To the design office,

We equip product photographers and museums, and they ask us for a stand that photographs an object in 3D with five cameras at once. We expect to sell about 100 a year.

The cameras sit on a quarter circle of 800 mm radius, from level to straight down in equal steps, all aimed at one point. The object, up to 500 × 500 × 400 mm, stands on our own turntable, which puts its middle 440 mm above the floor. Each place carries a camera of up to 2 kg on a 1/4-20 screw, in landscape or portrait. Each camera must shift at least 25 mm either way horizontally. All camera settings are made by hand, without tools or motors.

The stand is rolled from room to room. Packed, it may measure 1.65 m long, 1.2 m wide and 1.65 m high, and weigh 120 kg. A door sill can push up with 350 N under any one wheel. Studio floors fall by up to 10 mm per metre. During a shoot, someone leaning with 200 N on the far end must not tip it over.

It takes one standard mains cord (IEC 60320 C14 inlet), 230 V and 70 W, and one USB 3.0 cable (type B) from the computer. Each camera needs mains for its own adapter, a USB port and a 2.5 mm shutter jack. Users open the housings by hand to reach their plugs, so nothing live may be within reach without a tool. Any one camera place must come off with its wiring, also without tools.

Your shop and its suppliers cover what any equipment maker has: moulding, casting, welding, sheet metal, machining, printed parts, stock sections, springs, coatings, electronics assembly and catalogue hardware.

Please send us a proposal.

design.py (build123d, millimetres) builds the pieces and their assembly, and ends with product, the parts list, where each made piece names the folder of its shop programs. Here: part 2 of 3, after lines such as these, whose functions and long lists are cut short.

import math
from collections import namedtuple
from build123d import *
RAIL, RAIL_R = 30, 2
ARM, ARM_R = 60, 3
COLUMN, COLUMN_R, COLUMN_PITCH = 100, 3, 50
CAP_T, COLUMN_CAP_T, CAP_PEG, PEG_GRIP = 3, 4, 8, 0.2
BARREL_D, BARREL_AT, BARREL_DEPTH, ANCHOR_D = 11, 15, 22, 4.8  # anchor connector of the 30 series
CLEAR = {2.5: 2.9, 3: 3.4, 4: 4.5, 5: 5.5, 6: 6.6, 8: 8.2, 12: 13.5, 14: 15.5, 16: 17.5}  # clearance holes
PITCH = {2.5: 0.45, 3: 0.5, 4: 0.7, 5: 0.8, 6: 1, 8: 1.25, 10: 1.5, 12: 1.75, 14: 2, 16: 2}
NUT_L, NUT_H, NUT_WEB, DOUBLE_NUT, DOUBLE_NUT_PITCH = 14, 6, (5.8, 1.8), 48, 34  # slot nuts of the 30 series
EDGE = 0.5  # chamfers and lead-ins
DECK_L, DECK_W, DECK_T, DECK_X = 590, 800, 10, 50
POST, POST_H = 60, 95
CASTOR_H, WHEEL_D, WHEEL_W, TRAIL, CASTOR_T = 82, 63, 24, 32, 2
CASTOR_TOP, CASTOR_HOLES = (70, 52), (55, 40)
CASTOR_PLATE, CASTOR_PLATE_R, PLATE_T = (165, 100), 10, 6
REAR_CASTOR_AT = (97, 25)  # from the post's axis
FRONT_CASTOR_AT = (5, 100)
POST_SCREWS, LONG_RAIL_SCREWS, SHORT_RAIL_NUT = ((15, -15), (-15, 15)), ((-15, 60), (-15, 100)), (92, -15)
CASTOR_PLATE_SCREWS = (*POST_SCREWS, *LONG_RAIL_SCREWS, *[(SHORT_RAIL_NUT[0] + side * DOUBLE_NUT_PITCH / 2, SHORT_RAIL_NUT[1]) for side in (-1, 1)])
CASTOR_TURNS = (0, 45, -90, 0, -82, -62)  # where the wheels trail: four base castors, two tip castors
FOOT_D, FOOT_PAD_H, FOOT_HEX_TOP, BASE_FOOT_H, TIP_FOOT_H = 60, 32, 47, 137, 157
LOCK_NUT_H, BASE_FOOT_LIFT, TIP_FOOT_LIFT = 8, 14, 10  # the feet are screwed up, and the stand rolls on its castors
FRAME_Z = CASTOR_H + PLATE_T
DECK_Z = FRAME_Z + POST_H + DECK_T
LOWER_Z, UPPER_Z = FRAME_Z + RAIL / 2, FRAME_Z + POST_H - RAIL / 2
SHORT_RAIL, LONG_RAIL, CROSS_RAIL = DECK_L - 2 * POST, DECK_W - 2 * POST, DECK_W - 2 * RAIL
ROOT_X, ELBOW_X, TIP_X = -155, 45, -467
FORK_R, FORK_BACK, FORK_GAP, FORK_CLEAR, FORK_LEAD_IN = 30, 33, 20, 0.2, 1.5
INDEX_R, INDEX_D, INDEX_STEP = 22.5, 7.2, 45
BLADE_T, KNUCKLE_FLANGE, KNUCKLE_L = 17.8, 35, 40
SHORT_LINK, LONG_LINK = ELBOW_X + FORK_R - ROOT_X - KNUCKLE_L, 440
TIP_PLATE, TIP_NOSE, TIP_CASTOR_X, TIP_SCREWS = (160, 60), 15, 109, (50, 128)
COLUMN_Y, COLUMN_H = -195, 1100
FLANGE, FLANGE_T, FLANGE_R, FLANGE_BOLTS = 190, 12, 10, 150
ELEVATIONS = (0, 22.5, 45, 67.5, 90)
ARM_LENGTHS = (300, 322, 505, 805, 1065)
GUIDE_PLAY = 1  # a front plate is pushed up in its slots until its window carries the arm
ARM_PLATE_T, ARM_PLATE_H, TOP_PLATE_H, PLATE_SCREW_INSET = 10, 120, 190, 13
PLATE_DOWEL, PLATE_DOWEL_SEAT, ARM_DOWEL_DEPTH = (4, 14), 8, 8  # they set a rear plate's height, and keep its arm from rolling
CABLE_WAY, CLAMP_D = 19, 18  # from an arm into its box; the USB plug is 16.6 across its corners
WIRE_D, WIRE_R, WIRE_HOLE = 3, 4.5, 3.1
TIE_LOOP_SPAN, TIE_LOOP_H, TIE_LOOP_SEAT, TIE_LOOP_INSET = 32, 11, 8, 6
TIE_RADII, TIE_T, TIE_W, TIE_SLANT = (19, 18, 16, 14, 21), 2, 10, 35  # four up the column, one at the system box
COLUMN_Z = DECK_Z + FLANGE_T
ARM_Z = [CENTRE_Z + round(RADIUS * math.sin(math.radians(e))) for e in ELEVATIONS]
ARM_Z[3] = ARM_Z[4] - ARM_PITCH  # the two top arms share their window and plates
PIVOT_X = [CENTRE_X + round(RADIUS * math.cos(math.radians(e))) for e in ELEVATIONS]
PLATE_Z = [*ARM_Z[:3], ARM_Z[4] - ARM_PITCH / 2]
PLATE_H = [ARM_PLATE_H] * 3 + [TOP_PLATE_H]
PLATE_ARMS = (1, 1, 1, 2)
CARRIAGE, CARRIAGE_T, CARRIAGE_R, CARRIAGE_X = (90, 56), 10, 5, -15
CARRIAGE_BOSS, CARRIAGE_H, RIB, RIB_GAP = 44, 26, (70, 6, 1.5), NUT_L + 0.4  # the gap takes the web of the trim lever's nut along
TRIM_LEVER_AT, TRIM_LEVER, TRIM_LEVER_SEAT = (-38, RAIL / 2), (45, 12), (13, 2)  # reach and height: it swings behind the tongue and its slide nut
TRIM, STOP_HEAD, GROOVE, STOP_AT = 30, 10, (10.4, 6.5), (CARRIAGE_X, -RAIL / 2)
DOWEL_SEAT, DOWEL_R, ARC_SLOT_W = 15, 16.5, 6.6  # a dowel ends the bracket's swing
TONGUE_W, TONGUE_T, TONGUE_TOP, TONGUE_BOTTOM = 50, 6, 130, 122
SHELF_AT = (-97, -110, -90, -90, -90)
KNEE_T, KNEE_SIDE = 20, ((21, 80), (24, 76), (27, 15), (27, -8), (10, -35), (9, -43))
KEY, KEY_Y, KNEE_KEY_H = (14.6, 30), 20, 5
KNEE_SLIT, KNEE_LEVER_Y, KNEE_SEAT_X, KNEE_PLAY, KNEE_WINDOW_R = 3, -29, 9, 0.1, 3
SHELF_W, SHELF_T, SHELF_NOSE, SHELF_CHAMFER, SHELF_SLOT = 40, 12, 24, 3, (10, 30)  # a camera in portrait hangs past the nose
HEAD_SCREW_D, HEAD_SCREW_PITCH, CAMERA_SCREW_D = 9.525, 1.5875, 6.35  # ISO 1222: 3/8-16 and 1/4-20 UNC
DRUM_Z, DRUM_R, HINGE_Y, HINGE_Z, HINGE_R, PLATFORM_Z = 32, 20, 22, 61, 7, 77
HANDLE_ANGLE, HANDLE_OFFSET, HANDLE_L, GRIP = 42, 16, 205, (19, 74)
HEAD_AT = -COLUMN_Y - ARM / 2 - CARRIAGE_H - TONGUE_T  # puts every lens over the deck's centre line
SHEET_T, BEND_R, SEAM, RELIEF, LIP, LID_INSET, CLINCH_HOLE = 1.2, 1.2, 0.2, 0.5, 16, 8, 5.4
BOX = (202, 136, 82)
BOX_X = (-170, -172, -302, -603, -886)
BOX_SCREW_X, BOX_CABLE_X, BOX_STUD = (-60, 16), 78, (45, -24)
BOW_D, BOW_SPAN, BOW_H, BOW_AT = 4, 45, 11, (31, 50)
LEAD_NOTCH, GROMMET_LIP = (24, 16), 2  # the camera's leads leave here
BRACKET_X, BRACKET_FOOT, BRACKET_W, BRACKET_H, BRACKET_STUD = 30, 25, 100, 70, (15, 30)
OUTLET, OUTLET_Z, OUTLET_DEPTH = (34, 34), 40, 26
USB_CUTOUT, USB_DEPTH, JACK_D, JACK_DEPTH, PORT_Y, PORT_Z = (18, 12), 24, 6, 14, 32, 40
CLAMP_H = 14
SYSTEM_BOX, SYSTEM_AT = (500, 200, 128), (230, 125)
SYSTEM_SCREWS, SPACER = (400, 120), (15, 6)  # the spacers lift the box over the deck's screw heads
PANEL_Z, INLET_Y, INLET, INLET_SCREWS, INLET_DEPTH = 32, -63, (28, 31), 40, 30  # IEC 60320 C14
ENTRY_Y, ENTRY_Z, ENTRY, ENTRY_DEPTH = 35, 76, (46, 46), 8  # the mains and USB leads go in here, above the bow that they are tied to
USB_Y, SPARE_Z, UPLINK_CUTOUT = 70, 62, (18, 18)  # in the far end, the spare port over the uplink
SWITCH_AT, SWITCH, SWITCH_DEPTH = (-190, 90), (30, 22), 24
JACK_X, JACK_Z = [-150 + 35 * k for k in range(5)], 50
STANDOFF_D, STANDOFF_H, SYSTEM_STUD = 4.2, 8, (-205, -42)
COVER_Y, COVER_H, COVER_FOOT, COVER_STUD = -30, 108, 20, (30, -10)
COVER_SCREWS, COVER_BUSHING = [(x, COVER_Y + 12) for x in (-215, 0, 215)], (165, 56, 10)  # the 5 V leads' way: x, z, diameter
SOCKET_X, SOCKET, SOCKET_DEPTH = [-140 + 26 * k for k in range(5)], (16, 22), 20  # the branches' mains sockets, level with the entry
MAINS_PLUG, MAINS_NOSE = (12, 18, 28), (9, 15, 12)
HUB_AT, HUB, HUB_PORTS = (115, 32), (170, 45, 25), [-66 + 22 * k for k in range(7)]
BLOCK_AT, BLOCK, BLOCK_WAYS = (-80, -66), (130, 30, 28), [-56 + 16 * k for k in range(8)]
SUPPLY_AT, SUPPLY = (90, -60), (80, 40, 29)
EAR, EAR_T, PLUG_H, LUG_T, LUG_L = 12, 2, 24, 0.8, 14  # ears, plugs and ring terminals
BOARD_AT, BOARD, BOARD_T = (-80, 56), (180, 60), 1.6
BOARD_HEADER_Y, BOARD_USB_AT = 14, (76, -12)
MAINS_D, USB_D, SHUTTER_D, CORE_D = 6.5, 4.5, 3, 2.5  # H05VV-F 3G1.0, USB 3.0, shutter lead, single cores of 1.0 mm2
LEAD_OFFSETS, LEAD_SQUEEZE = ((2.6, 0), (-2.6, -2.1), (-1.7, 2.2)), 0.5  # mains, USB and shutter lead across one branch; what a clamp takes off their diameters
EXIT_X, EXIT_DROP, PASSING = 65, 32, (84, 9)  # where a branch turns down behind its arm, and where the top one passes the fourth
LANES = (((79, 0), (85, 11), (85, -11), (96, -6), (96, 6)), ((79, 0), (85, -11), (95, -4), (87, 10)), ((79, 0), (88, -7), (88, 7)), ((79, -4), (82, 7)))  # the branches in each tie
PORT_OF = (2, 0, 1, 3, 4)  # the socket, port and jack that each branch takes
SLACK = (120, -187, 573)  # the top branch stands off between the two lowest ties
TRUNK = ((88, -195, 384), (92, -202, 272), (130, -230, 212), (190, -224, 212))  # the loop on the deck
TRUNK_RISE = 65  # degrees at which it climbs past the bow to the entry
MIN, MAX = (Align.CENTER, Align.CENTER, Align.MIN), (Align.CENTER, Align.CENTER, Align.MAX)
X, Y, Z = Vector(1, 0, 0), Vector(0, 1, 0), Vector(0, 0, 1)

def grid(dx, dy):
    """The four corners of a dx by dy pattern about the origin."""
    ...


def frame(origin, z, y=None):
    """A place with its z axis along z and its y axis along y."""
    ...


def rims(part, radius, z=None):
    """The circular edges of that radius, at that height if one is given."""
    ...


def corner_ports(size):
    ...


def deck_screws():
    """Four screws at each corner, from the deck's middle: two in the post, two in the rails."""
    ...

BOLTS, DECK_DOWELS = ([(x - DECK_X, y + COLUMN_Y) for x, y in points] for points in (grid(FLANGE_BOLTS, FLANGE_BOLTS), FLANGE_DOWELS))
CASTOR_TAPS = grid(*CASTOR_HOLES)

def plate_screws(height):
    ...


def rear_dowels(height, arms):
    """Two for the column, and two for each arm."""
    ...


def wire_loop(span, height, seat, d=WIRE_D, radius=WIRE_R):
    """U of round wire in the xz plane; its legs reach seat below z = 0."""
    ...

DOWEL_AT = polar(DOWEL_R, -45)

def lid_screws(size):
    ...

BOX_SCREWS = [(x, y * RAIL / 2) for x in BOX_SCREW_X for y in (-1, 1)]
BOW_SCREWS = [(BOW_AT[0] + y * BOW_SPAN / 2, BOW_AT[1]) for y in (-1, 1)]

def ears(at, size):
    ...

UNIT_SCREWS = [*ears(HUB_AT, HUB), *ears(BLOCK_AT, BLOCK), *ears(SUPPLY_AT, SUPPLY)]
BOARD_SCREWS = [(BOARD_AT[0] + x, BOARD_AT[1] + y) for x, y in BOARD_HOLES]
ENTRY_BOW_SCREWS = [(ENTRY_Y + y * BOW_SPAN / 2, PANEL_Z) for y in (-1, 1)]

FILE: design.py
def make_end_cap(size, radius, thickness, core, pegs):
    with BuildPart() as cap:
        with BuildSketch():
            RectangleRounded(size, size, radius)
        extrude(amount=thickness)
        chamfer(cap.edges().group_by(Axis.Z)[-1], EDGE)
        with Locations(*pegs):
            Cylinder((core + PEG_GRIP) / 2, CAP_PEG, align=MAX)
    return cap.part


def make_bow_handle():
    with BuildPart() as bow:
        add(wire_loop(BOW_SPAN, BOW_H, 0, BOW_D, 5))
        with GridLocations(BOW_SPAN, 0, 2, 1):
            Cylinder(1.25, 5.5, align=MIN, mode=Mode.SUBTRACT)
    return bow.part


def tie_centre(radius, wire):
    """From the axis of a loop's bar to that of the tie, which bears on the bar where its two turns pass it."""
    beside_middle = TIE_W / 2 / math.sin(math.radians(TIE_SLANT))
    return math.sqrt(radius ** 2 - beside_middle ** 2) - wire / 2


def make_tie(radius, wire=WIRE_D):
    """Hook-and-loop strap round a harness along y. Its two turns cross, and each passes through the loop, behind its bar, which lies along x."""
    with BuildPart() as tie:
        with BuildSketch(Plane.XZ):
            with Locations((0, tie_centre(radius, wire))):
                Circle(radius + TIE_T)
                Circle(radius, mode=Mode.SUBTRACT)
        extrude(amount=2 * radius, both=True)
        with BuildSketch():
            for slant in (-TIE_SLANT, TIE_SLANT):
                Rectangle(4 * radius, TIE_W, rotation=slant)
        extrude(amount=3 * radius, both=True, mode=Mode.INTERSECT)
    return tie.part


# ================================================================ castors and feet
AXLE = (TRAIL, 0, WHEEL_D / 2 - CASTOR_H)


def make_castor_top():
    with BuildPart() as top:
        with BuildSketch():
            RectangleRounded(*CASTOR_TOP, 6)
            with Locations(*CASTOR_TAPS):
                Circle(CLEAR[5] / 2, mode=Mode.SUBTRACT)
        extrude(amount=-CASTOR_T)
        Cylinder(23, 6, align=MAX)
        Cylinder(5, 12.1, align=MAX)
        with Locations((0, 0, -12.1)):
            Cylinder(7, 1.5, align=MAX)
    return top.part


def make_castor_fork():
    leg = WHEEL_W / 2 + 1
    with BuildPart() as fork:
        with BuildSketch(Plane.XZ):
            Polygon((-16, -8), (17, -8), (TRAIL + 6.5, AXLE[2] + 2.5), (TRAIL - 4, AXLE[2] - 5.5), (-12, -19), align=None)
            with Locations((TRAIL, AXLE[2])):
                Circle(7)
        extrude(amount=leg + 2, both=True)
        Box(4 * TRAIL, 2 * leg, CASTOR_H, align=MAX, mode=Mode.SUBTRACT)
        with Locations((0, 0, -6.05)):
            Cylinder(25, 6, align=MAX)  # ball race
        Hole(5.05)
        with Locations(frame(AXLE, Y)):
            Cylinder(3, 2 * leg + 14)
        with BuildSketch(*[Plane(AXLE, z_dir=Y * side).offset(leg + 2) for side in (-1, 1)]):
            RegularPolygon(5, 6, major_radius=False)  # the axle bolt's head and nut
        extrude(amount=4)
    return fork.part


def make_castor_wheel():
    with BuildPart() as wheel:
        with Locations(frame(AXLE, Y)):
            Cylinder(WHEEL_D / 2, WHEEL_W)
            fillet(wheel.edges().filter_by(GeomType.CIRCLE), 4)
            Cylinder(8, WHEEL_W + 1.8)
            Hole(3.05)
    return wheel.part


def make_foot_pad():
    with BuildPart() as pad:
        with BuildSketch(Plane.XZ) as half:
            Polygon((0, 0), (FOOT_D / 2, 0), (FOOT_D / 2, 14), (20.5, 25), (20, FOOT_PAD_H), (0, FOOT_PAD_H), align=None)
            fillet([v for v in half.vertices() if v.X > 0], 2.5)
        revolve(axis=Axis.Z)
    return pad.part


def make_foot_stud(height):
    with BuildPart() as stud:
        with Locations((0, 0, FOOT_PAD_H)):
            Cylinder(8, height - FOOT_PAD_H, align=MIN)
            chamfer(rims(stud, 8, height), 2 * EDGE)
            Cone(17, 15, 3, align=MIN)
        with BuildSketch(Plane.XY.offset(FOOT_HEX_TOP)):
            RegularPolygon(9.5, 6, major_radius=False)
        extrude(amount=-12)
    return stud.part


# ================================================================ two-way tripod head (z up from the shelf, x to the rear)
DRUM = frame((0, 0, DRUM_Z), Y)
HINGE = frame((0, HINGE_Y, HINGE_Z), X)


def make_head_base():
    with BuildPart() as base:
        Cylinder(23, 7, align=MIN)
        with BuildSketch(Plane.XZ):
            with Locations((0, DRUM_Z)):
                Circle(DRUM_R)
            Polygon((-12, 7), (12, 7), (16, DRUM_Z), (-16, DRUM_Z), align=None)
        extrude(amount=19, both=True)
        with Locations((0, 0, 7)):
            Box(60, 20, 60, align=MIN, mode=Mode.SUBTRACT)
            Box(44, 12, 11, align=MIN)
        with Locations(DRUM):
            Cylinder(DRUM_R - 0.3, 20, mode=Mode.SUBTRACT)
            Cylinder(10, 38)
            with Locations((0, 0, 19.5), (0, 0, -19.5)):
                Cylinder(16, 1)
        Cylinder(HEAD_SCREW_D / 2, 10, align=MIN, mode=Mode.SUBTRACT)
    return base.part


def make_head_body():
    """Tilt ring with the long handle that clamps it, and the portrait hinge's knuckle."""
    seat = HINGE_Z + HINGE_R
    with BuildPart() as body:
        with Locations(DRUM):
            Cylinder(DRUM_R - 0.5, 19.9)
        with Locations((0, 0, DRUM_Z)):
            Box(28, 19.9, seat - DRUM_Z, align=MIN)
        with BuildSketch(Plane.YZ):
            Polygon((0, 53), (21, 53), (21, 48), (36, 48), (36, HINGE_Z - HINGE_R), (26, HINGE_Z - HINGE_R), (HINGE_Y, 66), (0, 66), align=None)
            with Locations((HINGE_Y, HINGE_Z)):
                Circle(HINGE_R - 0.1)
        extrude(amount=9.95, both=True)
        with Locations(Pos(0, 0, DRUM_Z) * Rot(0, 90 + HANDLE_ANGLE, 0) * Pos(-HANDLE_OFFSET, 0, 0)):
            Cylinder(4, HANDLE_L - 5, align=MIN)
            with Locations((0, 0, HANDLE_L)):
                Cylinder(GRIP[0] / 2, GRIP[1], align=MAX)
        fillet(rims(body, GRIP[0] / 2), 2.5)
        with Locations(DRUM):
            Hole(10.05)
        with Locations(HINGE):
            Hole(3.05, 12)
    return body.part


def make_head_platform():
    """Camera platform with its 1/4-20 screw and the knob that locks the portrait hinge."""
    seat = HINGE_Z + HINGE_R
    with BuildPart() as platform:
        with BuildSketch(Plane.XY.offset(seat)):
            RectangleRounded(46, 2 * (HINGE_Y + HINGE_R), 4)
        extrude(amount=PLATFORM_Z - seat - 2)
        with Locations((0, 0, PLATFORM_Z)):
            Box(36, 44, 2, align=MAX)
            Cylinder(CAMERA_SCREW_D / 2, 4.5, align=MIN)
        with Locations((-15, HINGE_Y, HINGE_Z), (15, HINGE_Y, HINGE_Z)):
            Cylinder(HINGE_R - 0.5, 10, rotation=(0, 90, 0))
            Box(10, 10, HINGE_R, align=MIN)
        with Locations(HINGE):
            Cylinder(3, 30)
            with Locations((0, 0, 20)):
                Cylinder(5, 20, align=MIN)
            with Locations((0, 0, 38)):
                Cylinder(9, 15, align=MIN)
        chamfer(rims(platform, 9), 1.5)
    return platform.part


def make_head_lever():
    """Lever of the quick-release plate."""
    with BuildPart() as lever:
        with BuildSketch(Plane.XY.offset(PLATFORM_Z - 2)):
            with Locations((-20.5, 24)):
                Circle(2.4)
            SlotCenterPoint((-30, 46), (-37, 62), 8)
            Polygon((-22.6, 23), (-18.4, 24.5), (-21, 32), (-26, 30), align=None)
        extrude(amount=4)
    return lever.part


# ================================================================ electrical units (panel face at z = 0, body below)
def snap_in_body(size, depth):
    """Body with a bezel, and two barbs that catch behind the panel."""
    with BuildPart() as body:
        Box(size[0] + 4, size[1] + 4, 2, align=MIN)
        Box(size[0] - 2 * SEAM, size[1] - 2 * SEAM, depth, align=MAX)
        with BuildSketch(Plane.XZ):
            for side in (-1, 1):
                Polygon(*[(side * (size[0] / 2 + x), -SHEET_T - z) for x, z in ((-0.5, 0), (0.5, 0), (-0.5, 6))], align=None)
        extrude(amount=size[1] / 4, both=True)
    return body.part


OUTLET_PINS, EURO_PIN = ((-9.3, 0), (9.3, 0)), (4, 19)  # Europlug pins, diameter and length; drawn parallel
USB_A = (12, 4.5, 9)  # USB type A shell
USB_B = (8.45, 10.9, 9)  # mouth for a USB 3.0 type B plug, 8.0 x 10.44
CONTACT_GRIP = 0.06  # a socket's contacts are this much closer than its plug is thick


def make_outlet():
    # Of its pin patterns only the adapter's is drawn, and its shutters aren't
    with BuildPart() as outlet:
        add(snap_in_body(OUTLET, OUTLET_DEPTH))
        with Locations((0, 0, 2)):
            with Locations(*OUTLET_PINS):
                Cylinder((EURO_PIN[0] - CONTACT_GRIP) / 2, EURO_PIN[1] + 1, align=MAX, mode=Mode.SUBTRACT)
            with Locations((0, -11.9)):
                Cylinder(2.5, 20, align=MAX, mode=Mode.SUBTRACT)
    return outlet.part


def make_camera_adapter():
    with BuildPart() as adapter:
        Box(44, 36, 62, align=MIN)
        fillet(adapter.edges().filter_by(Axis.Z), 5)
        with Locations(*OUTLET_PINS):
            Cylinder(EURO_PIN[0] / 2, EURO_PIN[1], align=MAX)
        with Locations((0, 0, 62)):
            Hole(2.75, 9)
    return adapter.part


def make_usb_socket(cutout, mouth):
    with BuildPart() as socket:
        add(snap_in_body(cutout, USB_DEPTH))
        with Locations((0, 0, 2)):
            Box(*mouth, align=MAX, mode=Mode.SUBTRACT)
    return socket.part


def make_usb_plug():
    with BuildPart() as plug:
        Box(16, 8, PLUG_H - 6, align=MIN)
        fillet(plug.edges().filter_by(Axis.Z), 2)
        Cylinder(3.2, PLUG_H, align=MIN)
        Box(*USB_A, align=MAX)
    return plug.part


def make_jack():
    """2.5 mm three-pole panel socket; it goes in from behind, and its nut sits on the panel's face."""
    with BuildPart() as jack:
        with Locations((0, 0, -SHEET_T)):
            Cylinder(4.5, JACK_DEPTH - SHEET_T, align=MAX)
            Cylinder(JACK_D / 2, SHEET_T + 3, align=MIN)
        with Locations((0, 0, 3)):
            Hole((2.5 - CONTACT_GRIP) / 2, 12)
    return jack.part


def make_jack_plug():
    with BuildPart() as plug:
        Cone(4, 2.5, 16, align=MIN)
        Cylinder(1.25, 11, align=MAX)
    return plug.part


def make_inlet():
    with BuildPart() as inlet:
        with BuildSketch():
            RectangleRounded(INLET[0] + 3, INLET[1] + 3, 2)
            SlotCenterToCenter(INLET_SCREWS, 9)
            with GridLocations(INLET_SCREWS, 0, 2, 1):
                Circle(CLEAR[3] / 2, mode=Mode.SUBTRACT)
        extrude(amount=2.5)
        Box(*INLET, INLET_DEPTH, align=MAX)
        with BuildSketch(Plane.XY.offset(2.5)):
            Polygon((-12.25, -3), (12.25, -3), (12.25, 8), (7, 13.5), (-7, 13.5), (-12.25, 8), align=None)
            with Locations((-7, 3), (7, 3), (0, 7)):
                Rectangle(2, 4, mode=Mode.SUBTRACT)
        extrude(amount=-16, mode=Mode.SUBTRACT)
        with Locations((0, -10, 2.5)):
            Box(24, 8, 1, align=MIN)  # fuse drawer
    return inlet.part


def make_switch():
    with BuildPart() as switch:
        add(snap_in_body(SWITCH, SWITCH_DEPTH))
        with BuildSketch(Plane.XZ):
            Polygon((-12, 2), (12, 2), (12, 7), (0, 3.5), (-12, 3), align=None)
        extrude(amount=8, both=True)
    return switch.part


def keyed_nose(grip=0):
    """Section of the mains plug's nose; one corner is cut off, so that it goes in one way only."""
    with BuildSketch() as nose:
        Rectangle(MAINS_NOSE[0] - grip, MAINS_NOSE[1])
        chamfer(nose.vertices().sort_by(Axis((0, 0, 0), (1, 1, 0)))[-1], 3)
    return nose.sketch


def make_mains_socket():
    with BuildPart() as socket:
        add(snap_in_body(SOCKET, SOCKET_DEPTH))
        extrude(Pos(0, 0, 2) * keyed_nose(CONTACT_GRIP), -MAINS_NOSE[2] - 1, mode=Mode.SUBTRACT)
    return socket.part


def make_mains_plug():
    # Its latch isn't drawn
    with BuildPart() as plug:
        Box(*MAINS_PLUG, align=MIN)
        fillet(plug.edges().filter_by(Axis.Z), 3)
        extrude(keyed_nose(), -MAINS_NOSE[2])
    return plug.part


def make_entry_bushing():
    with BuildPart() as bushing:
        add(snap_in_body(ENTRY, ENTRY_DEPTH))
        with BuildSketch():
            RectangleRounded(ENTRY[0] - 2 * GROMMET_LIP, ENTRY[1] - 2 * GROMMET_LIP, CARRIAGE_R)
        extrude(amount=ENTRY_DEPTH, both=True, mode=Mode.SUBTRACT)
    return bushing.part


def make_lead_clamp():
    """Split gland that closes round a branch's three leads and snaps into a camera box's floor; its cap nut, drawn tight, squeezes a rubber insert onto them."""
    neck = CLAMP_D / 2 - SEAM
    with BuildPart() as clamp:
        with BuildSketch(Plane.XZ):
            Polygon((0, CLAMP_H), (9, CLAMP_H), (11, CLAMP_H - 3), (11, 0), (neck, 0), (neck, -SHEET_T), (CLAMP_D / 2 + 0.4, -SHEET_T), (neck - 0.5, -5), (0, -5), align=None)
        revolve(axis=Axis.Z)
        with BuildSketch(Plane.XY.offset(3)):
            RegularPolygon(12, 6, major_radius=False)
        extrude(amount=CLAMP_H / 2)
        for at, d in zip(LEAD_OFFSETS, (MAINS_D, USB_D, SHUTTER_D)):
            with Locations(at):
                Hole((d - LEAD_SQUEEZE) / 2)
    return clamp.part


def make_notch_grommet():
    """Open grommet in a camera box's notch, in the box's frame; the lid closes it."""
    with BuildPart() as grommet:
        for grow, start, thickness in ((GROMMET_LIP, -GROMMET_LIP, GROMMET_LIP), (0, 0, SHEET_T), (GROMMET_LIP, SHEET_T, GROMMET_LIP)):
            with BuildSketch(Plane.YZ.offset(start - BOX[0] / 2)), Locations((0, BOX[2])):
                RectangleRounded(LEAD_NOTCH[0] + 2 * grow, 2 * (LEAD_NOTCH[1] + grow), CARRIAGE_R + grow)
                RectangleRounded(LEAD_NOTCH[0] - 2 * GROMMET_LIP, 2 * (LEAD_NOTCH[1] - GROMMET_LIP), CARRIAGE_R - GROMMET_LIP, mode=Mode.SUBTRACT)
                Rectangle(BOX[1], BOX[2], align=(Align.CENTER, Align.MIN), mode=Mode.SUBTRACT)
            extrude(amount=thickness)
    return grommet.part


def eared_case(size):
    with BuildPart() as case:
        Box(*size, align=MIN)
        fillet(case.edges().filter_by(Axis.Z), 2)
        Box(size[0] + 2 * EAR, size[1] / 2, EAR_T, align=MIN)
        with Locations(*ears((0, 0), size)):
            Hole(CLEAR[3] / 2)
    return case.part


def make_hub():
    with BuildPart() as hub:
        add(eared_case(HUB))
        with Locations(*[(x, 0, HUB[2]) for x in HUB_PORTS]):
            Box(USB_A[0], USB_A[1] - CONTACT_GRIP, USB_A[2], align=MAX, mode=Mode.SUBTRACT)
    return hub.part


def make_terminal_block():
    """Three rows: live, neutral and earth."""
    with BuildPart() as block:
        add(eared_case(BLOCK))
        with Locations(*[(x, y, BLOCK[2]) for x in BLOCK_WAYS for y in (-9, 0, 9)]):
            Box(4, 4, 2, align=MAX, mode=Mode.SUBTRACT)
    return block.part


def make_supply():
    with BuildPart() as supply:
        add(eared_case(SUPPLY))
        with Locations(*[(side * (SUPPLY[0] / 2 - 8), 0, SUPPLY[2]) for side in (-1, 1)]):
            Box(10, 20, 4, align=MIN)  # screw terminals
    return supply.part


def make_ring_terminal(d):
    with BuildPart() as terminal:
        Cylinder(d + EDGE, LUG_T, align=MIN)
        Box(LUG_L, 4, LUG_T, align=(Align.MIN, Align.CENTER, Align.MIN))
        with Locations((LUG_L / 2, 0)):
            Box(LUG_L / 2, 4, 4, align=(Align.MIN, Align.CENTER, Align.MIN))
        Hole(d / 2 + 0.15)
    return terminal.part


# ================================================================ places
def lifted(places, height):
    return [place * Pos(0, 0, height) for place in places]


def spread(places, points, height=0):
    return [place * Pos(x, y, height) for place in places for x, y in points]


def way(place, direction):
    return (place * Pos(direction)).position - place.position


FLIP, TURN = Rot(180, 0, 0), Rot(0, 0, 90)
SIDES, STATIONS = (-1, 1), range(5)
DECK = Pos(DECK_X, 0, DECK_Z - DECK_T)
CORNERS = [Pos(DECK_X + sx * (DECK_L - POST) / 2, sy * (DECK_W - POST) / 2) for sx, sy in ((-1, -1), (1, -1), (1, 1), (-1, 1))]
POSTS = [corner * Pos(0, 0, FRAME_Z) * Rot(0, 0, 90 * k) for k, corner in enumerate(CORNERS)]
HANDS = (1, -1, 1, -1)
CASTOR_PLATES = [corner * Pos(0, 0, CASTOR_H) * Rot(0, 0, 180 * (k // 2)) for k, corner in enumerate(CORNERS)]
SHORT_RAILS = [frame((DECK_X - SHORT_RAIL / 2, s * (DECK_W - RAIL) / 2, z), X, Z) for z in (LOWER_Z, UPPER_Z) for s in SIDES]
LONG_RAILS = [frame((DECK_X + s * (DECK_L - RAIL) / 2, -LONG_RAIL / 2, z), Y, Z) for z in (LOWER_Z, UPPER_Z) for s in SIDES]
CROSS = frame((DECK_X, -CROSS_RAIL / 2, LOWER_Z), Y, -Z)
RAIL_ENDS = [end for rails, length in ((SHORT_RAILS, SHORT_RAIL), (LONG_RAILS, LONG_RAIL), ([CROSS], CROSS_RAIL)) for rail in rails for end in (rail, rail * Pos(0, 0, length) * Rot(0, 180, 0))]
DECK_SCREWS = spread([DECK], deck_screws(), DECK_T)
DECK_NUTS = [screw * Pos(0, 0, -DECK_T) * Rot(0, 0, 90 * (k % 2)) for k, screw in enumerate(DECK_SCREWS) if k % 4 > 1]
PLATE_SCREWS = [plate * Pos(hand * x, y) * FLIP for plate, hand in zip(CASTOR_PLATES, HANDS) for x, y in CASTOR_PLATE_SCREWS]
LONG_RAIL_NUTS, SHORT_RAIL_NUTS = ([plate * Pos(hand * x, y, PLATE_T) * FLIP * turn for plate, hand in zip(CASTOR_PLATES, HANDS) for x, y in points] for points, turn in ((LONG_RAIL_SCREWS, TURN), ([SHORT_RAIL_NUT], Pos())))
DOUBLE_NUT_HOLES = [side * DOUBLE_NUT_PITCH / 2 for side in SIDES]
FLANGE_SEATS = spread([DECK], BOLTS, DECK_T + FLANGE_T)

# Pivots in the order: near root, near elbow, far root, far elbow.
ROOT_Y = DECK_W / 2 + FORK_BACK
ELBOW_Y = ROOT_Y + RAIL / 2 + FORK_BACK
PIVOTS = [(Vector(x, s * y, LOWER_Z), s, heading) for s in SIDES for x, y, heading in ((ROOT_X, ROOT_Y, 1), (ELBOW_X, ELBOW_Y, -1))]
FORKS = [Pos(at) * Rot(0, 0, 90 + 90 * s) for at, s, _ in PIVOTS]
KNUCKLES = [Pos(at) * Rot(0, 0, 90 - 90 * heading) for at, _, heading in PIVOTS]
LINKS = [frame(at + X * heading * KNUCKLE_L, X * heading, Y * s) for at, s, heading in PIVOTS]
FORK_NUTS = [fork * frame((0, FORK_BACK, 0), -Y, Z) for fork in FORKS]
BEARINGS = [knuckle * turn * Pos(0, 0, BLADE_T / 2) for knuckle in KNUCKLES for turn in (Pos(), FLIP)]
KNUCKLE_SCREWS = [place * FLIP for place in spread(LINKS, corner_ports(RAIL), KNUCKLE_FLANGE - KNUCKLE_L)]
PINS = [knuckle * Pos(INDEX_R, 0, RAIL / 2) for knuckle in KNUCKLES]
PIVOT_ENDS = [fork * FLIP * Pos(0, 0, RAIL / 2) for fork in FORKS]
LINK_CAPS = [link * Pos(0, 0, length) for link, length in zip(LINKS, (SHORT_LINK, LONG_LINK) * 2)]
TIPS = [Pos(TIP_X, s * ELBOW_Y) for s in SIDES]
TIP_PLATES, BASE_FEET, TIP_FEET = lifted(TIPS, CASTOR_H), lifted(CORNERS, BASE_FOOT_LIFT), lifted(TIPS, TIP_FOOT_LIFT)
TIP_PLATE_SCREWS = [plate * Pos(x, 0) * FLIP for plate in TIP_PLATES for x in TIP_SCREWS]
BASE_CASTORS = ((FRONT_CASTOR_AT, TURN), (REAR_CASTOR_AT, Pos()), (REAR_CASTOR_AT, Pos()), (FRONT_CASTOR_AT, TURN))
CASTORS = [plate * Pos(hand * x, y) * turn for plate, hand, ((x, y), turn) in zip(CASTOR_PLATES, HANDS, BASE_CASTORS)] + spread(TIP_PLATES, [(TIP_CASTOR_X, 0)])
SWIVELS = [Pos(castor.position) * Rot(0, 0, turn) for castor, turn in zip(CASTORS, CASTOR_TURNS)]
CASTOR_SCREWS = [place * FLIP for place in spread(CASTORS, CASTOR_TAPS, -CASTOR_T)]
CONNECTORS = RAIL_ENDS + LINKS
CONNECTOR_SCREWS = [end * frame((0, ANCHOR_D / 2 + 10, BARREL_AT), Y) for end in CONNECTORS]

COLUMN_FOOT = Pos(0, COLUMN_Y, COLUMN_Z)
COLUMN_SCREWS = [place * FLIP for place in spread([COLUMN_FOOT], grid(COLUMN_PITCH, COLUMN_PITCH), -FLANGE_T)]
REAR_PLATES = [frame((COLUMN / 2, COLUMN_Y, z), X, Z) for z in PLATE_Z]
FRONT_PLATES = [frame((-COLUMN / 2, COLUMN_Y, z + GUIDE_PLAY / 2), -X, Z) for z in PLATE_Z[2:]]
COLUMN_NUTS = [place * TURN for plate, height in zip(REAR_PLATES + FRONT_PLATES, PLATE_H + PLATE_H[2:]) for place in spread([plate], plate_screws(height))]
PLATE_DOWELS = [spread([plate], rear_dowels(height, arms), PLATE_DOWEL_SEAT - PLATE_DOWEL[1]) for plate, height, arms in zip(REAR_PLATES, PLATE_H, PLATE_ARMS)]
TIE_LOOPS = [plate * Pos(0, TIE_LOOP_INSET - height / 2, ARM_PLATE_T) for plate, height in zip(REAR_PLATES, PLATE_H)]
ARMS = [frame((COLUMN / 2, COLUMN_Y, z), -X, -Y) for z in ARM_Z]
ARM_ROOTS = [frame((COLUMN / 2 + ARM_PLATE_T, COLUMN_Y, z), X, Z) for z in ARM_Z]
HAND_SCREWS = spread(ARM_ROOTS[:4], grid(RAIL, RAIL)) + spread(ARM_ROOTS[4:], [(s * RAIL / 2, -RAIL / 2) for s in SIDES])
ARM_LEVERS = [ARM_ROOTS[4] * Pos(s * RAIL / 2, RAIL / 2) * Rot(0, 0, 90 - 45 * s) for s in SIDES]  # the top arm's upper pair; their handles stand up and outward
ARM_CAPS = [arm * Pos(0, 0, length) for arm, length in zip(ARMS, ARM_LENGTHS)]

CARRIAGES = [frame((x, COLUMN_Y + ARM / 2, z), Y, Z) for x, z in zip(PIVOT_X, ARM_Z)]
CARRIAGE_NUTS = spread(CARRIAGES, [TRIM_LEVER_AT])
TRIM_LEVERS = [nut * Pos(0, 0, CARRIAGE_T - TRIM_LEVER_SEAT[1]) * Rot(0, 0, 180 - e) for nut, e in zip(CARRIAGE_NUTS, ELEVATIONS)]  # each handle stands out square to its tongue
STOP_SCREWS = spread(CARRIAGES, [STOP_AT])
DOWELS = spread(CARRIAGES, [DOWEL_AT], CARRIAGE_H - DOWEL_SEAT)
TONGUES = [carriage * Pos(0, 0, CARRIAGE_H) * Rot(0, 0, -e) for carriage, e in zip(CARRIAGES, ELEVATIONS)]
KNEES = [tongue * Pos(0, y, TONGUE_T) for tongue, y in zip(TONGUES, SHELF_AT)]
SLIDE_KNOBS = spread(KNEES, [(0, KEY_Y)], KNEE_T)
SHELF_LEVERS = [knee * frame((-KNEE_SEAT_X, KNEE_LEVER_Y, KNEE_T / 2), -X, -Z) * Rot(0, 0, -30) for knee in KNEES]
SHELVES = [knee * frame((0, 0, 0), Y, Z) for knee in KNEES]
HEADS = spread(SHELVES, [(0, HEAD_AT)])
HEAD_SCREWS = [head * FLIP * Pos(0, 0, SHELF_T) for head in HEADS]

BOXES = [frame((x, COLUMN_Y - ARM / 2, z), -Y, Z) for x, z in zip(BOX_X, ARM_Z)]
BOX_NUTS = spread(BOXES, BOX_SCREWS)
BOWS = [box * frame((-BOX[0] / 2, *BOW_AT), -X, Z) for box in BOXES]
BOW_MOUNTS = [box * frame((SHEET_T - BOX[0] / 2, y, z), X) for box in BOXES for y, z in BOW_SCREWS]
BRACKETS = spread(BOXES, [(BRACKET_X, 0)], SHEET_T)
OUTLETS, BOX_PORTS, BOX_JACKS = ([box * frame((BRACKET_X, y, z), -X, Z) for box in BOXES] for y, z in ((0, OUTLET_Z), (-PORT_Y, PORT_Z), (PORT_Y, PORT_Z)))

SYSTEM = Pos(*SYSTEM_AT, DECK_Z + SPACER[1]) * TURN
SYSTEM_SEATS = spread([SYSTEM], grid(*SYSTEM_SCREWS), SHEET_T)
LIDS = lifted(BOXES, BOX[2]) + lifted([SYSTEM], SYSTEM_BOX[2])
LID_SCREWS = spread(LIDS[:5], lid_screws(BOX), SHEET_T) + spread(LIDS[5:], lid_screws(SYSTEM_BOX), SHEET_T)
CLINCH_NUTS = [screw * Pos(0, 0, -2 * SHEET_T) * FLIP for screw in LID_SCREWS]
MAINS_COVER = SYSTEM * Pos(0, COVER_Y, SHEET_T) * Rot(0, 0, -90)
COVER_NUTS = spread([SYSTEM], COVER_SCREWS)

STUDS = spread(BOXES, [BOX_STUD]) + spread([SYSTEM], [SYSTEM_STUD]) + [stud * FLIP for stud in spread(BRACKETS, [BRACKET_STUD], BRACKET_H)] + [MAINS_COVER * Pos(*COVER_STUD, COVER_H) * FLIP * TURN]
LUGS = lifted(STUDS, SHEET_T)
STANDOFFS = spread([SYSTEM], UNIT_SCREWS + BOARD_SCREWS)
UNIT_MOUNTS = lifted(STANDOFFS[:6], STANDOFF_H + EAR_T) + lifted(STANDOFFS[6:], STANDOFF_H + BOARD_T)
INLET_PLACE, ENTRY_PLACE, ENTRY_BOW = (SYSTEM * frame((-SYSTEM_BOX[0] / 2, y, z), -X, Z) for y, z in ((INLET_Y, PANEL_Z), (ENTRY_Y, ENTRY_Z), (ENTRY_Y, PANEL_Z)))
ENTRY_BOW_MOUNTS = [SYSTEM * frame((SHEET_T - SYSTEM_BOX[0] / 2, y, z), X) for y, z in ENTRY_BOW_SCREWS]
TIES = [*lifted(TIE_LOOPS, TIE_LOOP_H), ENTRY_BOW * Pos(0, 0, BOW_H) * Rot(TRUNK_RISE - 90, 0, 0)]
SPARE_PORT, UPLINK = (SYSTEM * frame((SYSTEM_BOX[0] / 2, USB_Y, z), X, Z) for z in (SPARE_Z, PANEL_Z))
INLET_MOUNTS = spread([INLET_PLACE], [(s * INLET_SCREWS / 2, 0) for s in SIDES], 2.5)
INLET_NUTS = [mount * FLIP * Pos(0, 0, 2.5 + SHEET_T) for mount in INLET_MOUNTS]
SWITCH_PLACE = SYSTEM * frame((SWITCH_AT[0], -SYSTEM_BOX[1] / 2, SWITCH_AT[1]), -Y, Z)
SYSTEM_JACKS = [SYSTEM * frame((x, SYSTEM_BOX[1] / 2, JACK_Z), Y, Z) for x in JACK_X]
SOCKETS = [SYSTEM * frame((x, COVER_Y, ENTRY_Z), Y, Z) for x in SOCKET_X]
JACKS, USB_PORTS = BOX_JACKS + SYSTEM_JACKS, BOX_PORTS + [SPARE_PORT]
HUB_PLACE, BLOCK_PLACE, SUPPLY_PLACE, BOARD_PLACE = spread([SYSTEM], (HUB_AT, BLOCK_AT, SUPPLY_AT, BOARD_AT), STANDOFF_H)
USB_PLUGS = spread([HUB_PLACE], [(x, 0) for x in HUB_PORTS], HUB[2])


def each(piece, places):
    return [place * piece for place in places]


# ================================================================ cable runs
def inside(place, *points):
    return [(place * Pos(point)).position for point in points]


def beside(corners, offset):
    """The same run, shifted sideways by offset at its start; the shift turns with each bend."""
    heads = [(b - a).normalized() for a, b in zip(corners, corners[1:])]
    run = [corners[0] + offset]
    for corner, before, after in zip(corners[1:], heads, heads[1:]):
        mitre = (before + after).normalized()
        run.append(corner + offset - before * (offset.dot(mitre) / before.dot(mitre)))
        offset -= mitre * (2 * offset.dot(mitre))
    return run + [corners[-1] + offset]


def cable(d, corners, finish="black rubber"):
    """A cable along straight runs, with a round bend at each corner."""
    heads = [(b - a).normalized() for a, b in zip(corners, corners[1:])]
    turns = [0, *(math.tan(math.radians(a.get_angle(b)) / 2) for a, b in zip(heads, heads[1:])), 0]
    through = [(corners[0], heads[0])]
    for k in range(1, len(corners) - 1):
        if turns[k] > 0.003:
            room = min((corners[k + s] - corners[k]).length * turns[k] / (turns[k] + turns[k + s]) for s in (-1, 1))
            reach = min(0.97 * room, max(3.1 * d * turns[k], 17 if turns[k] > 0.25 else 45))
            through += [(corners[k] - heads[k - 1] * reach, heads[k - 1]), (corners[k] + heads[k] * reach, heads[k])]
    through.append((corners[-1], heads[-1]))
    return {"d": d, "finish": finish, "through": [["frame", [round(v, 2) for v in at], [round(v, 4) for v in head]] for at, head in through]}


def trunk():
    """The harness's centre line from the lowest tie round the deck, up through the tie at the bow, and in at the entry."""
    middle, climb = inside(TIES[4], (0, 0, tie_centre(TIE_RADII[4], BOW_D)))[0], way(TIES[4], Y)
    corners = [middle + climb * ((z - middle.Z) / climb.Z) for z in (TRUNK[-1][2], ENTRY_PLACE.position.Z)]
    return [Vector(p) for p in TRUNK] + corners + inside(ENTRY_PLACE, (0, 0, -ENTRY[0]))


def branch(k):
    """Mains, USB and shutter lead of station k: from its box through the arm and down the column, to their plugs at the system box."""
    own = LANES[min(k, 3)][0]
    run = inside(BOXES[k], (BOX_CABLE_X, 0, CLAMP_H), (BOX_CABLE_X, 0, -ARM / 2)) + [Vector(EXIT_X, COLUMN_Y, ARM_Z[k])]
    if k == 4:
        run += [Vector(PASSING[0], COLUMN_Y + y, z) for y, z in ((0, ARM_Z[4] - EXIT_DROP), (PASSING[1], ARM_Z[3] - EXIT_DROP))]
    else:
        run.append(Vector(own[0], COLUMN_Y + own[1], ARM_Z[k] - EXIT_DROP))
    for tie in range(min(k, 3), 0, -1):
        x, y = LANES[tie][k - tie]
        run.append(Vector(x, COLUMN_Y + y, TIE_LOOPS[tie].position.Z))
    if k == 4:
        run.append(Vector(SLACK))
    shared = len(run)
    run += beside(trunk(), Vector(LANES[0][k][0] - TRUNK[0][0], LANES[0][k][1], 0))
    n, wall, leads = PORT_OF[k], SYSTEM_BOX[1] / 2, []
    for lead, (d, (dx, dy), depth, y, z) in enumerate(zip((MAINS_D, USB_D, SHUTTER_D), LEAD_OFFSETS, (OUTLET_DEPTH, USB_DEPTH, JACK_DEPTH), (0, -PORT_Y, PORT_Y), (OUTLET_Z, PORT_Z, PORT_Z))):
        head = [(BRACKET_X + depth, y, z), *[(BOX_CABLE_X, y, z)] * bool(y), (BOX_CABLE_X + dx, dy, z)]
        points = beside(run, way(BOXES[k], (dx, dy, 0)))[1:]
        lane = (SYSTEM.inverse() * Pos(points[-1])).position
        if lead == 0:
            tail = [(SOCKET_X[n], lane.Y, ENTRY_Z), (SOCKET_X[n], COVER_Y + 2 + MAINS_PLUG[2], ENTRY_Z)]
        elif lead == 1:
            port, high = (HUB_AT[0] + HUB_PORTS[n + 1], HUB_AT[1]), PLUG_TOP + 30 + 5 * n
            tail = [(SOCKET_X[0] - 20, lane.Y, high + 5), (HUB_AT[0] - HUB[0] / 2, HUB_AT[1], high), (*port, high), (*port, PLUG_TOP)]
        else:  # the shutter lead leaves the harness under the lowest tie
            points, off = [*points[:shared], points[shared - 1] - Z * 40], wall + 36 + 5 * n
            tail = [(JACK_X[0] - 80, off, JACK_Z + 6 * n), (JACK_X[n], off, JACK_Z), (JACK_X[n], wall + 19, JACK_Z)]
        leads.append(cable(d, inside(BOXES[k], *head) + points + inside(SYSTEM, *tail)))
    return leads


def box_earths(box):
    """From the outlet's earth terminal to the box's stud, and to the socket bracket's."""
    back, bend = BRACKET_X + OUTLET_DEPTH, BOX_CABLE_X - 9
    studs = ((*BOX_STUD, LUG_Z, -12), (BRACKET_X + BRACKET_STUD[0], BRACKET_STUD[1], BRACKET_H - 2, 12))
    return [cable(CORE_D, inside(box, (back, side, OUTLET_Z), (bend, side, OUTLET_Z), (bend, y, z), (x + LUG_L, y, z)), "green plastic") for x, y, z, side in studs]


def system_wiring():
    end, rear = SYSTEM_BOX[0] / 2, SWITCH_DEPTH - SYSTEM_BOX[1] / 2
    feed, *outputs, bond, tap = (BLOCK_AT[0] + x for x in BLOCK_WAYS)
    top, rows = STANDOFF_H + BLOCK[2], [BLOCK_AT[1] + y for y in (-9, 0, 9)]
    supply_in, supply_out, supply_top = SUPPLY_AT[0] - SUPPLY[0] / 2 + 8, SUPPLY_AT[0] + SUPPLY[0] / 2 - 8, STANDOFF_H + SUPPLY[2] + 4
    (hub_x, hub_y), (dc_x, dc_z, _), earth_row = HUB_AT, COVER_BUSHING, rows[2]
    lug, deck_lug = (SYSTEM_STUD[0] + LUG_L, SYSTEM_STUD[1], LUG_Z), (LUG_L - SYSTEM_SCREWS[0] / 2, -SYSTEM_SCREWS[1] / 2, LUG_Z)
    cover_lug = (COVER_STUD[1] - LUG_L, COVER_Y - COVER_STUD[0], COVER_H - 2)
    wires = []
    for s, row, colour, dc in ((-1, rows[0], "brown plastic", "red plastic"), (1, rows[1], "blue plastic", "black plastic")):
        pole, y, ac, x = SWITCH_AT[1] + 5 * s, INLET_Y + 7 * s, SUPPLY_AT[1] + 5 * s, dc_x - 1.5 * s
        wires += [
            (CORE_D, [(INLET_DEPTH - end, y, 44), (SWITCH_AT[0] - 8, y, 44), (SWITCH_AT[0] - 8, -58, pole), (SWITCH_AT[0] - 8, rear, pole)], colour),
            (CORE_D, [(SWITCH_AT[0] + 8, rear, pole), (SWITCH_AT[0] + 8, -56, pole), (feed - 20, row, pole), (feed, row, 55), (feed, row, top)], colour),
            (CORE_D, [(tap, row, top), (tap, row, 52), (supply_in, ac, 52), (supply_in, ac, supply_top)], colour),
            (CORE_D, [(supply_out, ac, supply_top), (supply_out, ac, dc_z), (x, ac, dc_z), (x, -12, dc_z), (x, -12, 20), (x, hub_y - HUB[1] / 2, 20)], dc)]
    for way_x, x in zip(outputs, SOCKET_X):
        for row, z, colour in zip(rows, (ENTRY_Z + 5, ENTRY_Z, ENTRY_Z - 5), ("brown", "blue", "green")):
            wires.append((CORE_D, [(way_x, row, top), (way_x, row, top + 8), (x, row - 2, z), (x, COVER_Y - SOCKET_DEPTH, z)], f"{colour} plastic"))
    first, spare = ((hub_x + x, hub_y) for x in (HUB_PORTS[0], HUB_PORTS[-1]))
    header, board_top = (BOARD_AT[0] + BOARD_USB_AT[0], BOARD_AT[1] + BOARD_USB_AT[1]), STANDOFF_H + BOARD_T
    wires += [
        (CORE_D, [(INLET_DEPTH - end, INLET_Y, 30), (-176, INLET_Y, 30), (-176, *lug[1:]), lug], "green plastic"),
        (CORE_D, [lug, (-172, *lug[1:]), (-172, -46, 50), (feed, earth_row, 50), (feed, earth_row, top)], "green plastic"),
        (CORE_D, [deck_lug, (-166, *deck_lug[1:]), (-166, -40, 46), (bond, -40, 46), (bond, earth_row, 46), (bond, earth_row, top)], "green plastic"),
        (CORE_D, [cover_lug, (tap - 14, *cover_lug[1:]), (tap, earth_row, 80), (tap, earth_row, top)], "green plastic"),
        (USB_D, [(end - USB_DEPTH, USB_Y, PANEL_Z), (spare[0], USB_Y, 24), (spare[0], hub_y + HUB[1] / 2, 24)], "blue rubber"),
        (USB_D, [(end - USB_DEPTH, USB_Y, SPARE_Z), (205, USB_Y, SPARE_Z), (*spare, 90), (*spare, PLUG_TOP)], "blue rubber"),
        (USB_D, [(*first, PLUG_TOP), (*first, 74), (*header, 74), (*header, board_top)], "black rubber"),
        *[(SHUTTER_D, [(x, BOARD_AT[1] + BOARD_HEADER_Y, board_top), (x, BOARD_AT[1] + BOARD_HEADER_Y, JACK_Z), (x, SYSTEM_BOX[1] / 2 - JACK_DEPTH, JACK_Z)], "grey rubber") for x in JACK_X]]
    return [cable(d, inside(SYSTEM, *points), finish) for d, points, finish in wires]


PLUG_TOP, LUG_Z = STANDOFF_H + HUB[2] + PLUG_H, SHEET_T + 2


# ================================================================ order of assembly
ARM_NAMES = [f"{name} arm-1" for name in ("First", "Second", "Third", "Fourth", "Top")]
TIE_NAMES = [f"{name} tie-1" for name in ("First", "Second", "Third", "Fourth", "Fifth")]
REAR_NAMES = ["Rear plate-1", "Rear plate-2", "Rear plate-3", "Top rear plate-1"]
LID_NAMES = [f"Camera lid-{k + 1}" for k in STATIONS] + ["System lid-1"]
LINK_NAMES = ["Short link-1", "Long link-1", "Short link-2", "Long link-2"]
RAIL_NAMES = [f"{kind} rail-{k}" for kind in ("Short", "Long") for k in (1, 2, 3, 4)] + ["Cross rail-1"]


def nth(name, k, count=1):
    """The k-th set of count copies of a piece."""
    return [f"{name}-{k * count + i + 1}" for i in range(count)]


def one(name, k):
    return f"{name}-{k + 1}"


def put(copies, direction=Z, travel=60):
    return {"put": [copies] if isinstance(copies, str) else copies, "from": [round(v, 6) for v in direction], "travel": travel}


def put_by(copies, place, *moves):
    """Comes in by several straight moves, given outward in the frame of place."""
    return {"put": [copies] if isinstance(copies, str) else copies, "path": [[round(v, 3) for v in way(place, move)] for move in moves]}


def group(name, steps, direction, travel):
    return [{"group": name, "steps": steps}, put("@" + name, direction, travel)]


def slide_in(nuts, direction, length):
    """Slot nuts, as (copy, place), go in from one end of a profile, the farthest first."""
    return [put(name, direction, length + 20) for name, place in sorted(nuts, key=lambda nut: nut[1].position.dot(direction))]


def numbered(name, places):
    return [(one(name, k), place) for k, place in enumerate(places)]


def nuts_in(profile, length, size):
    """The slot nuts that lie in the profile at that place."""
    nuts = [nut for name, places in (("Deck nut", DECK_NUTS), ("Long rail nut", LONG_RAIL_NUTS), ("Short rail nut", SHORT_RAIL_NUTS), ("Fork nut", FORK_NUTS), ("Tip nut", lifted(TIP_PLATE_SCREWS, -PLATE_T)), ("Box nut", BOX_NUTS), ("Carriage nut", CARRIAGE_NUTS), ("Stop nut", STOP_SCREWS)) for nut in numbered(name, places)]
    local = [(profile.inverse() * place).position for _, place in nuts]
    return slide_in([nut for nut, p in zip(nuts, local) if max(abs(p.X), abs(p.Y)) < size / 2 + 0.1 and 0 < p.Z < length], way(profile, Z), length)


def rail_steps(k, direction, travel):
    rail, length = RAIL_ENDS[2 * k], (SHORT_RAIL, LONG_RAIL, CROSS_RAIL)[k // 4]
    near, far = nth("Rail anchor", k, 2)
    return group(RAIL_NAMES[k].replace("-", " "), [
        put(RAIL_NAMES[k]), *nuts_in(rail, length, RAIL), put(nth("Connector barrel", k, 2), way(rail, Y), 30),
        put(near, way(rail, -Z), 30), put(far, way(rail, Z), 30), put(nth("Connector screw", k, 2), way(rail, Y), 20)], direction, travel)


def castor_steps(k):
    screws = [put_by(screw, CASTORS[k], (0, 0, -8), (x, y, 0)) for screw, (x, y) in zip(nth("Castor screw", k, 4), CASTOR_TAPS)]
    return [put([one(f"Castor {part}", k) for part in ("top", "fork", "wheel")], -Z, 30), *screws]


def base_steps():
    steps = [*rail_steps(0, Z, 40), *rail_steps(1, Z, 40), *rail_steps(8, X, SHORT_RAIL), *rail_steps(4, Z, 40), *rail_steps(5, Z, 40), put(nth("Post", 0, 4), Z, 60)]
    for k in (2, 3, 6, 7):  # the frame's jig holds the upper rails flush with the posts' tops
        steps += rail_steps(k, Z, 50)
    steps += [put(nth("Castor plate left", 0, 2) + nth("Castor plate right", 0, 2), -Z, 20), put(nth("Post screw", 0, 8), -Z, 30), put(nth("Rail screw", 0, 16), -Z, 30)]
    for k in range(4):
        steps += castor_steps(k)
        steps += group(f"base foot {k + 1}", [put([one("Base foot pad", k), one("Base foot stud", k)]), put(one("Lock nut", k), Z, 90)], -Z, 80)
    return steps + [put("Deck-1", Z, 30), put(nth("Deck screw", 0, 16), Z, 30)]


def fork_steps(k):
    out = Y * PIVOTS[k][1]
    return [put(one("Fork", k), out, 20), put(nth("Fork screw", k, 2), out, 80)]


def link_steps(k):
    link, out, connector = LINKS[k], Y * PIVOTS[k][1], len(RAIL_ENDS) + k
    along, (upper, lower) = way(link, Z), nth("Pivot bearing", k, 2)
    steps = [put(LINK_NAMES[k]), *nuts_in(link, (SHORT_LINK, LONG_LINK)[k % 2], RAIL), put(one("Link cap", k), along, 20), put(one("Connector barrel", connector), out, 30)]
    steps += group(f"knuckle {k + 1}", [put(one("Knuckle", k)), put(one("Link anchor", k), along, 20)], -along, 40)
    steps.append(put(one("Connector screw", connector), out, 20))
    steps += [put_by(screw, link, (0, 0, -17), (x, y, 0)) for screw, (x, y) in zip(nth("Knuckle screw", k, 4), corner_ports(RAIL))]
    steps += [put(upper, Z, 20), put(lower, -Z, 20)]
    if k % 2:
        side = k // 2
        steps += group(f"tip {side + 1}", [put(one("Tip plate", side)), put(one("Tall nut", side), Z, 10)], -Z, 70)
        steps += [put(nth("Tip screw", side, 2), -Z, 20), *castor_steps(4 + side), put([one("Tip foot pad", side), one("Tip foot stud", side)], -Z, 100)]
    else:
        steps += fork_steps(k + 1)
    steps = group(f"link {k + 1}", steps, out, 70)
    steps += [put(one("Pivot bolt", k), Z, 55), put(one("Pivot washer", k), -Z, 25), put(one("Pivot nut", k), -Z, 25)]
    return steps + group(f"pin {k + 1}", [put(one("Index pin", k)), put(one("Pin knob", k), Z, 20)], Z, 40)


def clinch_steps(k, place, size):
    return [put_by(nut, place, (0, 0, -5), (-math.copysign(10, x), -math.copysign(20, y), 0), (0, 0, 20)) for nut, (x, y) in zip(nth("Clinch nut", k, 4), lid_screws(size))]


def earth_steps(k, up, height):
    return [put(one("Earth stud", k), -up, 20), put(one("Earth terminal", k), up, height), put(one("Earth nut", k), up, height)]


def bow_steps(k, place):
    return [put(one("Bow handle", k), way(place, -X), 20), *[put_by(screw, place, (15, 0, 0), (0, -15, 0), (0, 0, SYSTEM_BOX[2])) for screw in nth("Bow screw", k, 2)]]


def system_steps():
    end, front, height = way(SYSTEM, -X), way(SYSTEM, Y), SYSTEM_BOX[2] + 10
    steps = [put("System box-1"), *clinch_steps(5, SYSTEM, SYSTEM_BOX), put(nth("Standoff", 0, len(STANDOFFS)) + nth("Cover nut", 0, len(COVER_NUTS)), -Z, 15), *earth_steps(5, Z, height), *bow_steps(5, SYSTEM)]
    steps += [put(["Mains inlet-1", "Entry bushing-1"], end, 40), put(nth("Inlet screw", 0, 2), end, 15), put(["USB port-6", "USB uplink-1"], -end, 40)]
    steps += [put_by(nut, SYSTEM, (40, 0, 0), (0, 20, 0), (0, 0, height)) for nut in nth("Inlet nut", 0, 2)]
    steps += [put("Mains switch-1", -front, 35), put_by(nth("Shutter jack", 1, 5), SYSTEM, (0, -25, 0), (0, 0, height))]
    steps += [put(nth("Jack nut", 1, 5), front, 10), put_by("Trigger board-1", SYSTEM, (0, 0, 10), (0, -20, 0), (0, 0, height))]
    steps += [put(["USB hub-1", "Terminal block-1", "Power supply-1"], Z, height), put(nth("Unit screw", 0, len(STANDOFFS)), Z, height), put(["USB plug-1", "USB plug-7"], Z, height)]
    steps = [put(nth("System spacer", 0, 4), Z, 10), *group("system box", steps, Z, 20), put("Frame terminal-1", Z, height), put(nth("System screw", 0, 4), Z, height)]
    cover = [put("Mains cover-1"), *earth_steps(11, -Z, 20), put([*nth("Mains socket", 0, 5), "Cover bushing-1"], front, 30)]
    return steps + [{"group": "mains cover", "steps": cover}, put_by("@mains cover", SYSTEM, (0, LIP, 0), (0, 0, height)), put(nth("Cover screw", 0, len(COVER_NUTS)), Z, height)]


def harness_steps():
    """The branches are led down the column, plugged in at the system box and tied."""
    height = SYSTEM_BOX[2]
    return [put_by(nth("Mains plug", 0, 5), SYSTEM, (0, 15, 0), (0, 0, height)), put([one("USB plug", k + 1) for k in STATIONS], Z, height), put(nth("Shutter plug", 0, 5), -X, 20), {"put": TIE_NAMES, "in_place": "wound"}]


def lid_steps(k):
    out = way(LIDS[k], Z)
    return [put(LID_NAMES[k], out, 20), put(nth("Lid screw", k, 4), out, 20)]


def column_nut_steps():
    """Each nut goes in at its plate's window, and is pushed from there along its slot."""
    places = [(plate, x, y) for plate, height in zip(REAR_PLATES + FRONT_PLATES, PLATE_H + PLATE_H[2:]) for x, y in plate_screws(height)]
    return [put_by(one("Column nut", k), plate, (0, -math.copysign(ARM / 2 + 4, y), 0), (-math.copysign(6, x), 0, 0), (0, 0, 30)) for k, (plate, x, y) in enumerate(places)]


def column_steps():
    steps = [put("Column-1"), *column_nut_steps(), *group("flange", [put("Flange-1"), put(nth("Flange dowel", 0, 2), -Z, 25)], -Z, 20), put(nth("Column screw", 0, 4), -Z, 50)]
    dowels = iter(nth("Plate dowel", 0, sum(map(len, PLATE_DOWELS))))
    for k, plate in enumerate(REAR_NAMES):
        steps += group(f"rear plate {k + 1}", [put(plate), put([next(dowels) for _ in PLATE_DOWELS[k]], -X, 15), put(one("Tie loop", k), X, 15)], X, 20)
    steps += [put(nth("Plate screw", 0, 16), X, 30), put(nth("Cable bushing", 0, 5), X, 15)]
    steps += [put(["Front plate-1", "Top front plate-1"], -X, 20), put(nth("Plate screw", 2, 8), -X, 30), put("Column cap-1", Z, 20)]
    return group("column", steps, Z, 30) + [put(nth(name, 0, 4), Z, 40) for name in ("Flange washer", "Split washer", "Flange screw")]


def arm_steps(k):
    """An arm is wired on the bench, and comes and goes with its three leads: their plugs pass the column's window and the rear plate's bushing, the mains plug first."""
    box, height = BOXES[k], BOX[2] + 10
    shell = [put(one("Camera box", k)), *clinch_steps(k, box, BOX), *earth_steps(k, -Y, height), *bow_steps(k, box), put(one("Notch grommet", k), -Y, 25)]
    sockets = [put(one("Socket bracket", k)), *earth_steps(6 + k, Y, 15), put([one("Camera outlet", k), one("USB port", k)], -X, 35), put(one("Shutter jack", k), X, 15), put(one("Jack nut", k), -X, 15)]
    steps = [put(ARM_NAMES[k]), *nuts_in(ARMS[k], ARM_LENGTHS[k], ARM), put(one("Arm cap", k), -X, 20), put(one("Stop screw", k), Y, 15)]
    steps += [*group(f"box {k + 1}", shell, -Y, 20), put(nth("Box screw", k, 2), -Y, height)]
    # A draw wire now takes the USB and shutter plugs from the open box to the arm's root, and brings the mains lead's bare end back; then the clamp closes round them.
    steps += [put(one("Lead clamp", k), -Y, height), *group(f"sockets {k + 1}", sockets, -Y, height), put(nth("Bracket screw", k, 2), -Y, height)]
    steps.append(put_by(one("Camera adapter", k), box, (-22, 0, 0), (0, 0, height)))
    screws = nth("Arm hand screw", k, 4) if k < 4 else nth("Arm hand screw", 8, 2) + nth("Arm lever", 0, 2)
    return group(f"arm {k + 1}", steps, -X, COLUMN + 30) + [put(screws, X, 35)]


def station_steps(k):
    up = way(TONGUES[k], Y)
    steps = group(f"carriage {k + 1}", [put(one("Carriage", k)), put(one("Stop dowel", k), Y, 25)], Y, 20) + [put(one("Trim lever", k), Y, 35)]
    bracket = [put(one("Tongue", k)), put(one("Stop loop", k), Y, 15), put(one("Knee", k), Y, 15), put(one("Slide nut", k), -Y, 15), put(one("Slide knob", k), Y, 40)]
    bracket += [put(one("Shelf", k), Y, 30), put(one("Shelf lever", k), way(SHELF_LEVERS[k], Z), 45)]
    steps += group(f"bracket {k + 1}", bracket, Y, 20) + [put(one("Angle washer", k), Y, 20), put(one("Angle lever", k), Y, 35)]
    return steps + [put([one(f"Head {part}", k) for part in ("base", "body", "platform", "lever")], up, 20), put(one("Head screw", k), -up, 30)]


# ================================================================ bodies, joints and parts list
LEG_JOINTS = ["near root", "near elbow", "far root", "far elbow"]
FOOT_TURN = 360 / PITCH[16]  # degrees a millimetre
FOOT_DOWN = [-FOOT_TURN * lift for lift in [BASE_FOOT_LIFT] * 4 + [TIP_FOOT_LIFT] * 2]


def copies(k, *names):
    """Copy k of each piece; (name, count) where there are several to a set."""
    return [copy for name in names for copy in (nth(name, k) if isinstance(name, str) else nth(name[0], k, name[1]))]


def moving_bodies():
    bodies = {}
    for k in STATIONS:
        bodies[f"carriage {k + 1}"] = copies(k, "Carriage", "Trim lever", "Carriage nut", "Stop dowel", "Angle washer", "Angle lever")
        bodies[f"tongue {k + 1}"] = copies(k, "Tongue", "Stop loop")
        bodies[f"shelf {k + 1}"] = copies(k, "Knee", "Slide nut", "Slide knob", "Shelf", "Shelf lever", "Head screw", "Head base")
        bodies[f"head {k + 1}"] = copies(k, "Head body")
        bodies[f"platform {k + 1}"] = copies(k, "Head platform", "Head lever")
    for k, name in enumerate(LEG_JOINTS):
        link = [LINK_NAMES[k], *copies(k, "Knuckle", ("Knuckle screw", 4), ("Pivot bearing", 2), "Link anchor", "Link cap"), *copies(len(RAIL_ENDS) + k, "Connector barrel", "Connector screw")]
        if k % 2:
            link += copies(k // 2, "Tip plate", "Tall nut", ("Tip screw", 2), ("Tip nut", 2)) + copies(4 + k // 2, "Castor top", ("Castor screw", 4))
        else:
            link += copies(k + 1, "Fork", ("Fork screw", 2), "Fork nut", "Pivot bolt", "Pivot washer", "Pivot nut")
        bodies[f"{name} link"], bodies[f"{name} pin"] = link, copies(k, "Index pin", "Pin knob")
    for k in range(6):
        bodies[f"castor {k + 1}"], bodies[f"wheel {k + 1}"] = copies(k, "Castor fork"), copies(k, "Castor wheel")
        bodies[f"foot {k + 1}"] = copies(k, "Base foot pad", "Base foot stud") if k < 4 else copies(k - 4, "Tip foot pad", "Tip foot stud")
    return bodies | {f"lock nut {k + 1}": copies(k, "Lock nut") for k in range(4)}


def joint(name, kind, on, moves, place, axis, travel=None, **more):
    return {"name": name, "type": kind, "on": on, "moves": moves, "at": [round(v, 4) for v in place.position], "axis": [round(v, 6) for v in way(place, axis)], **({"range": list(travel)} if travel else {}), **more}
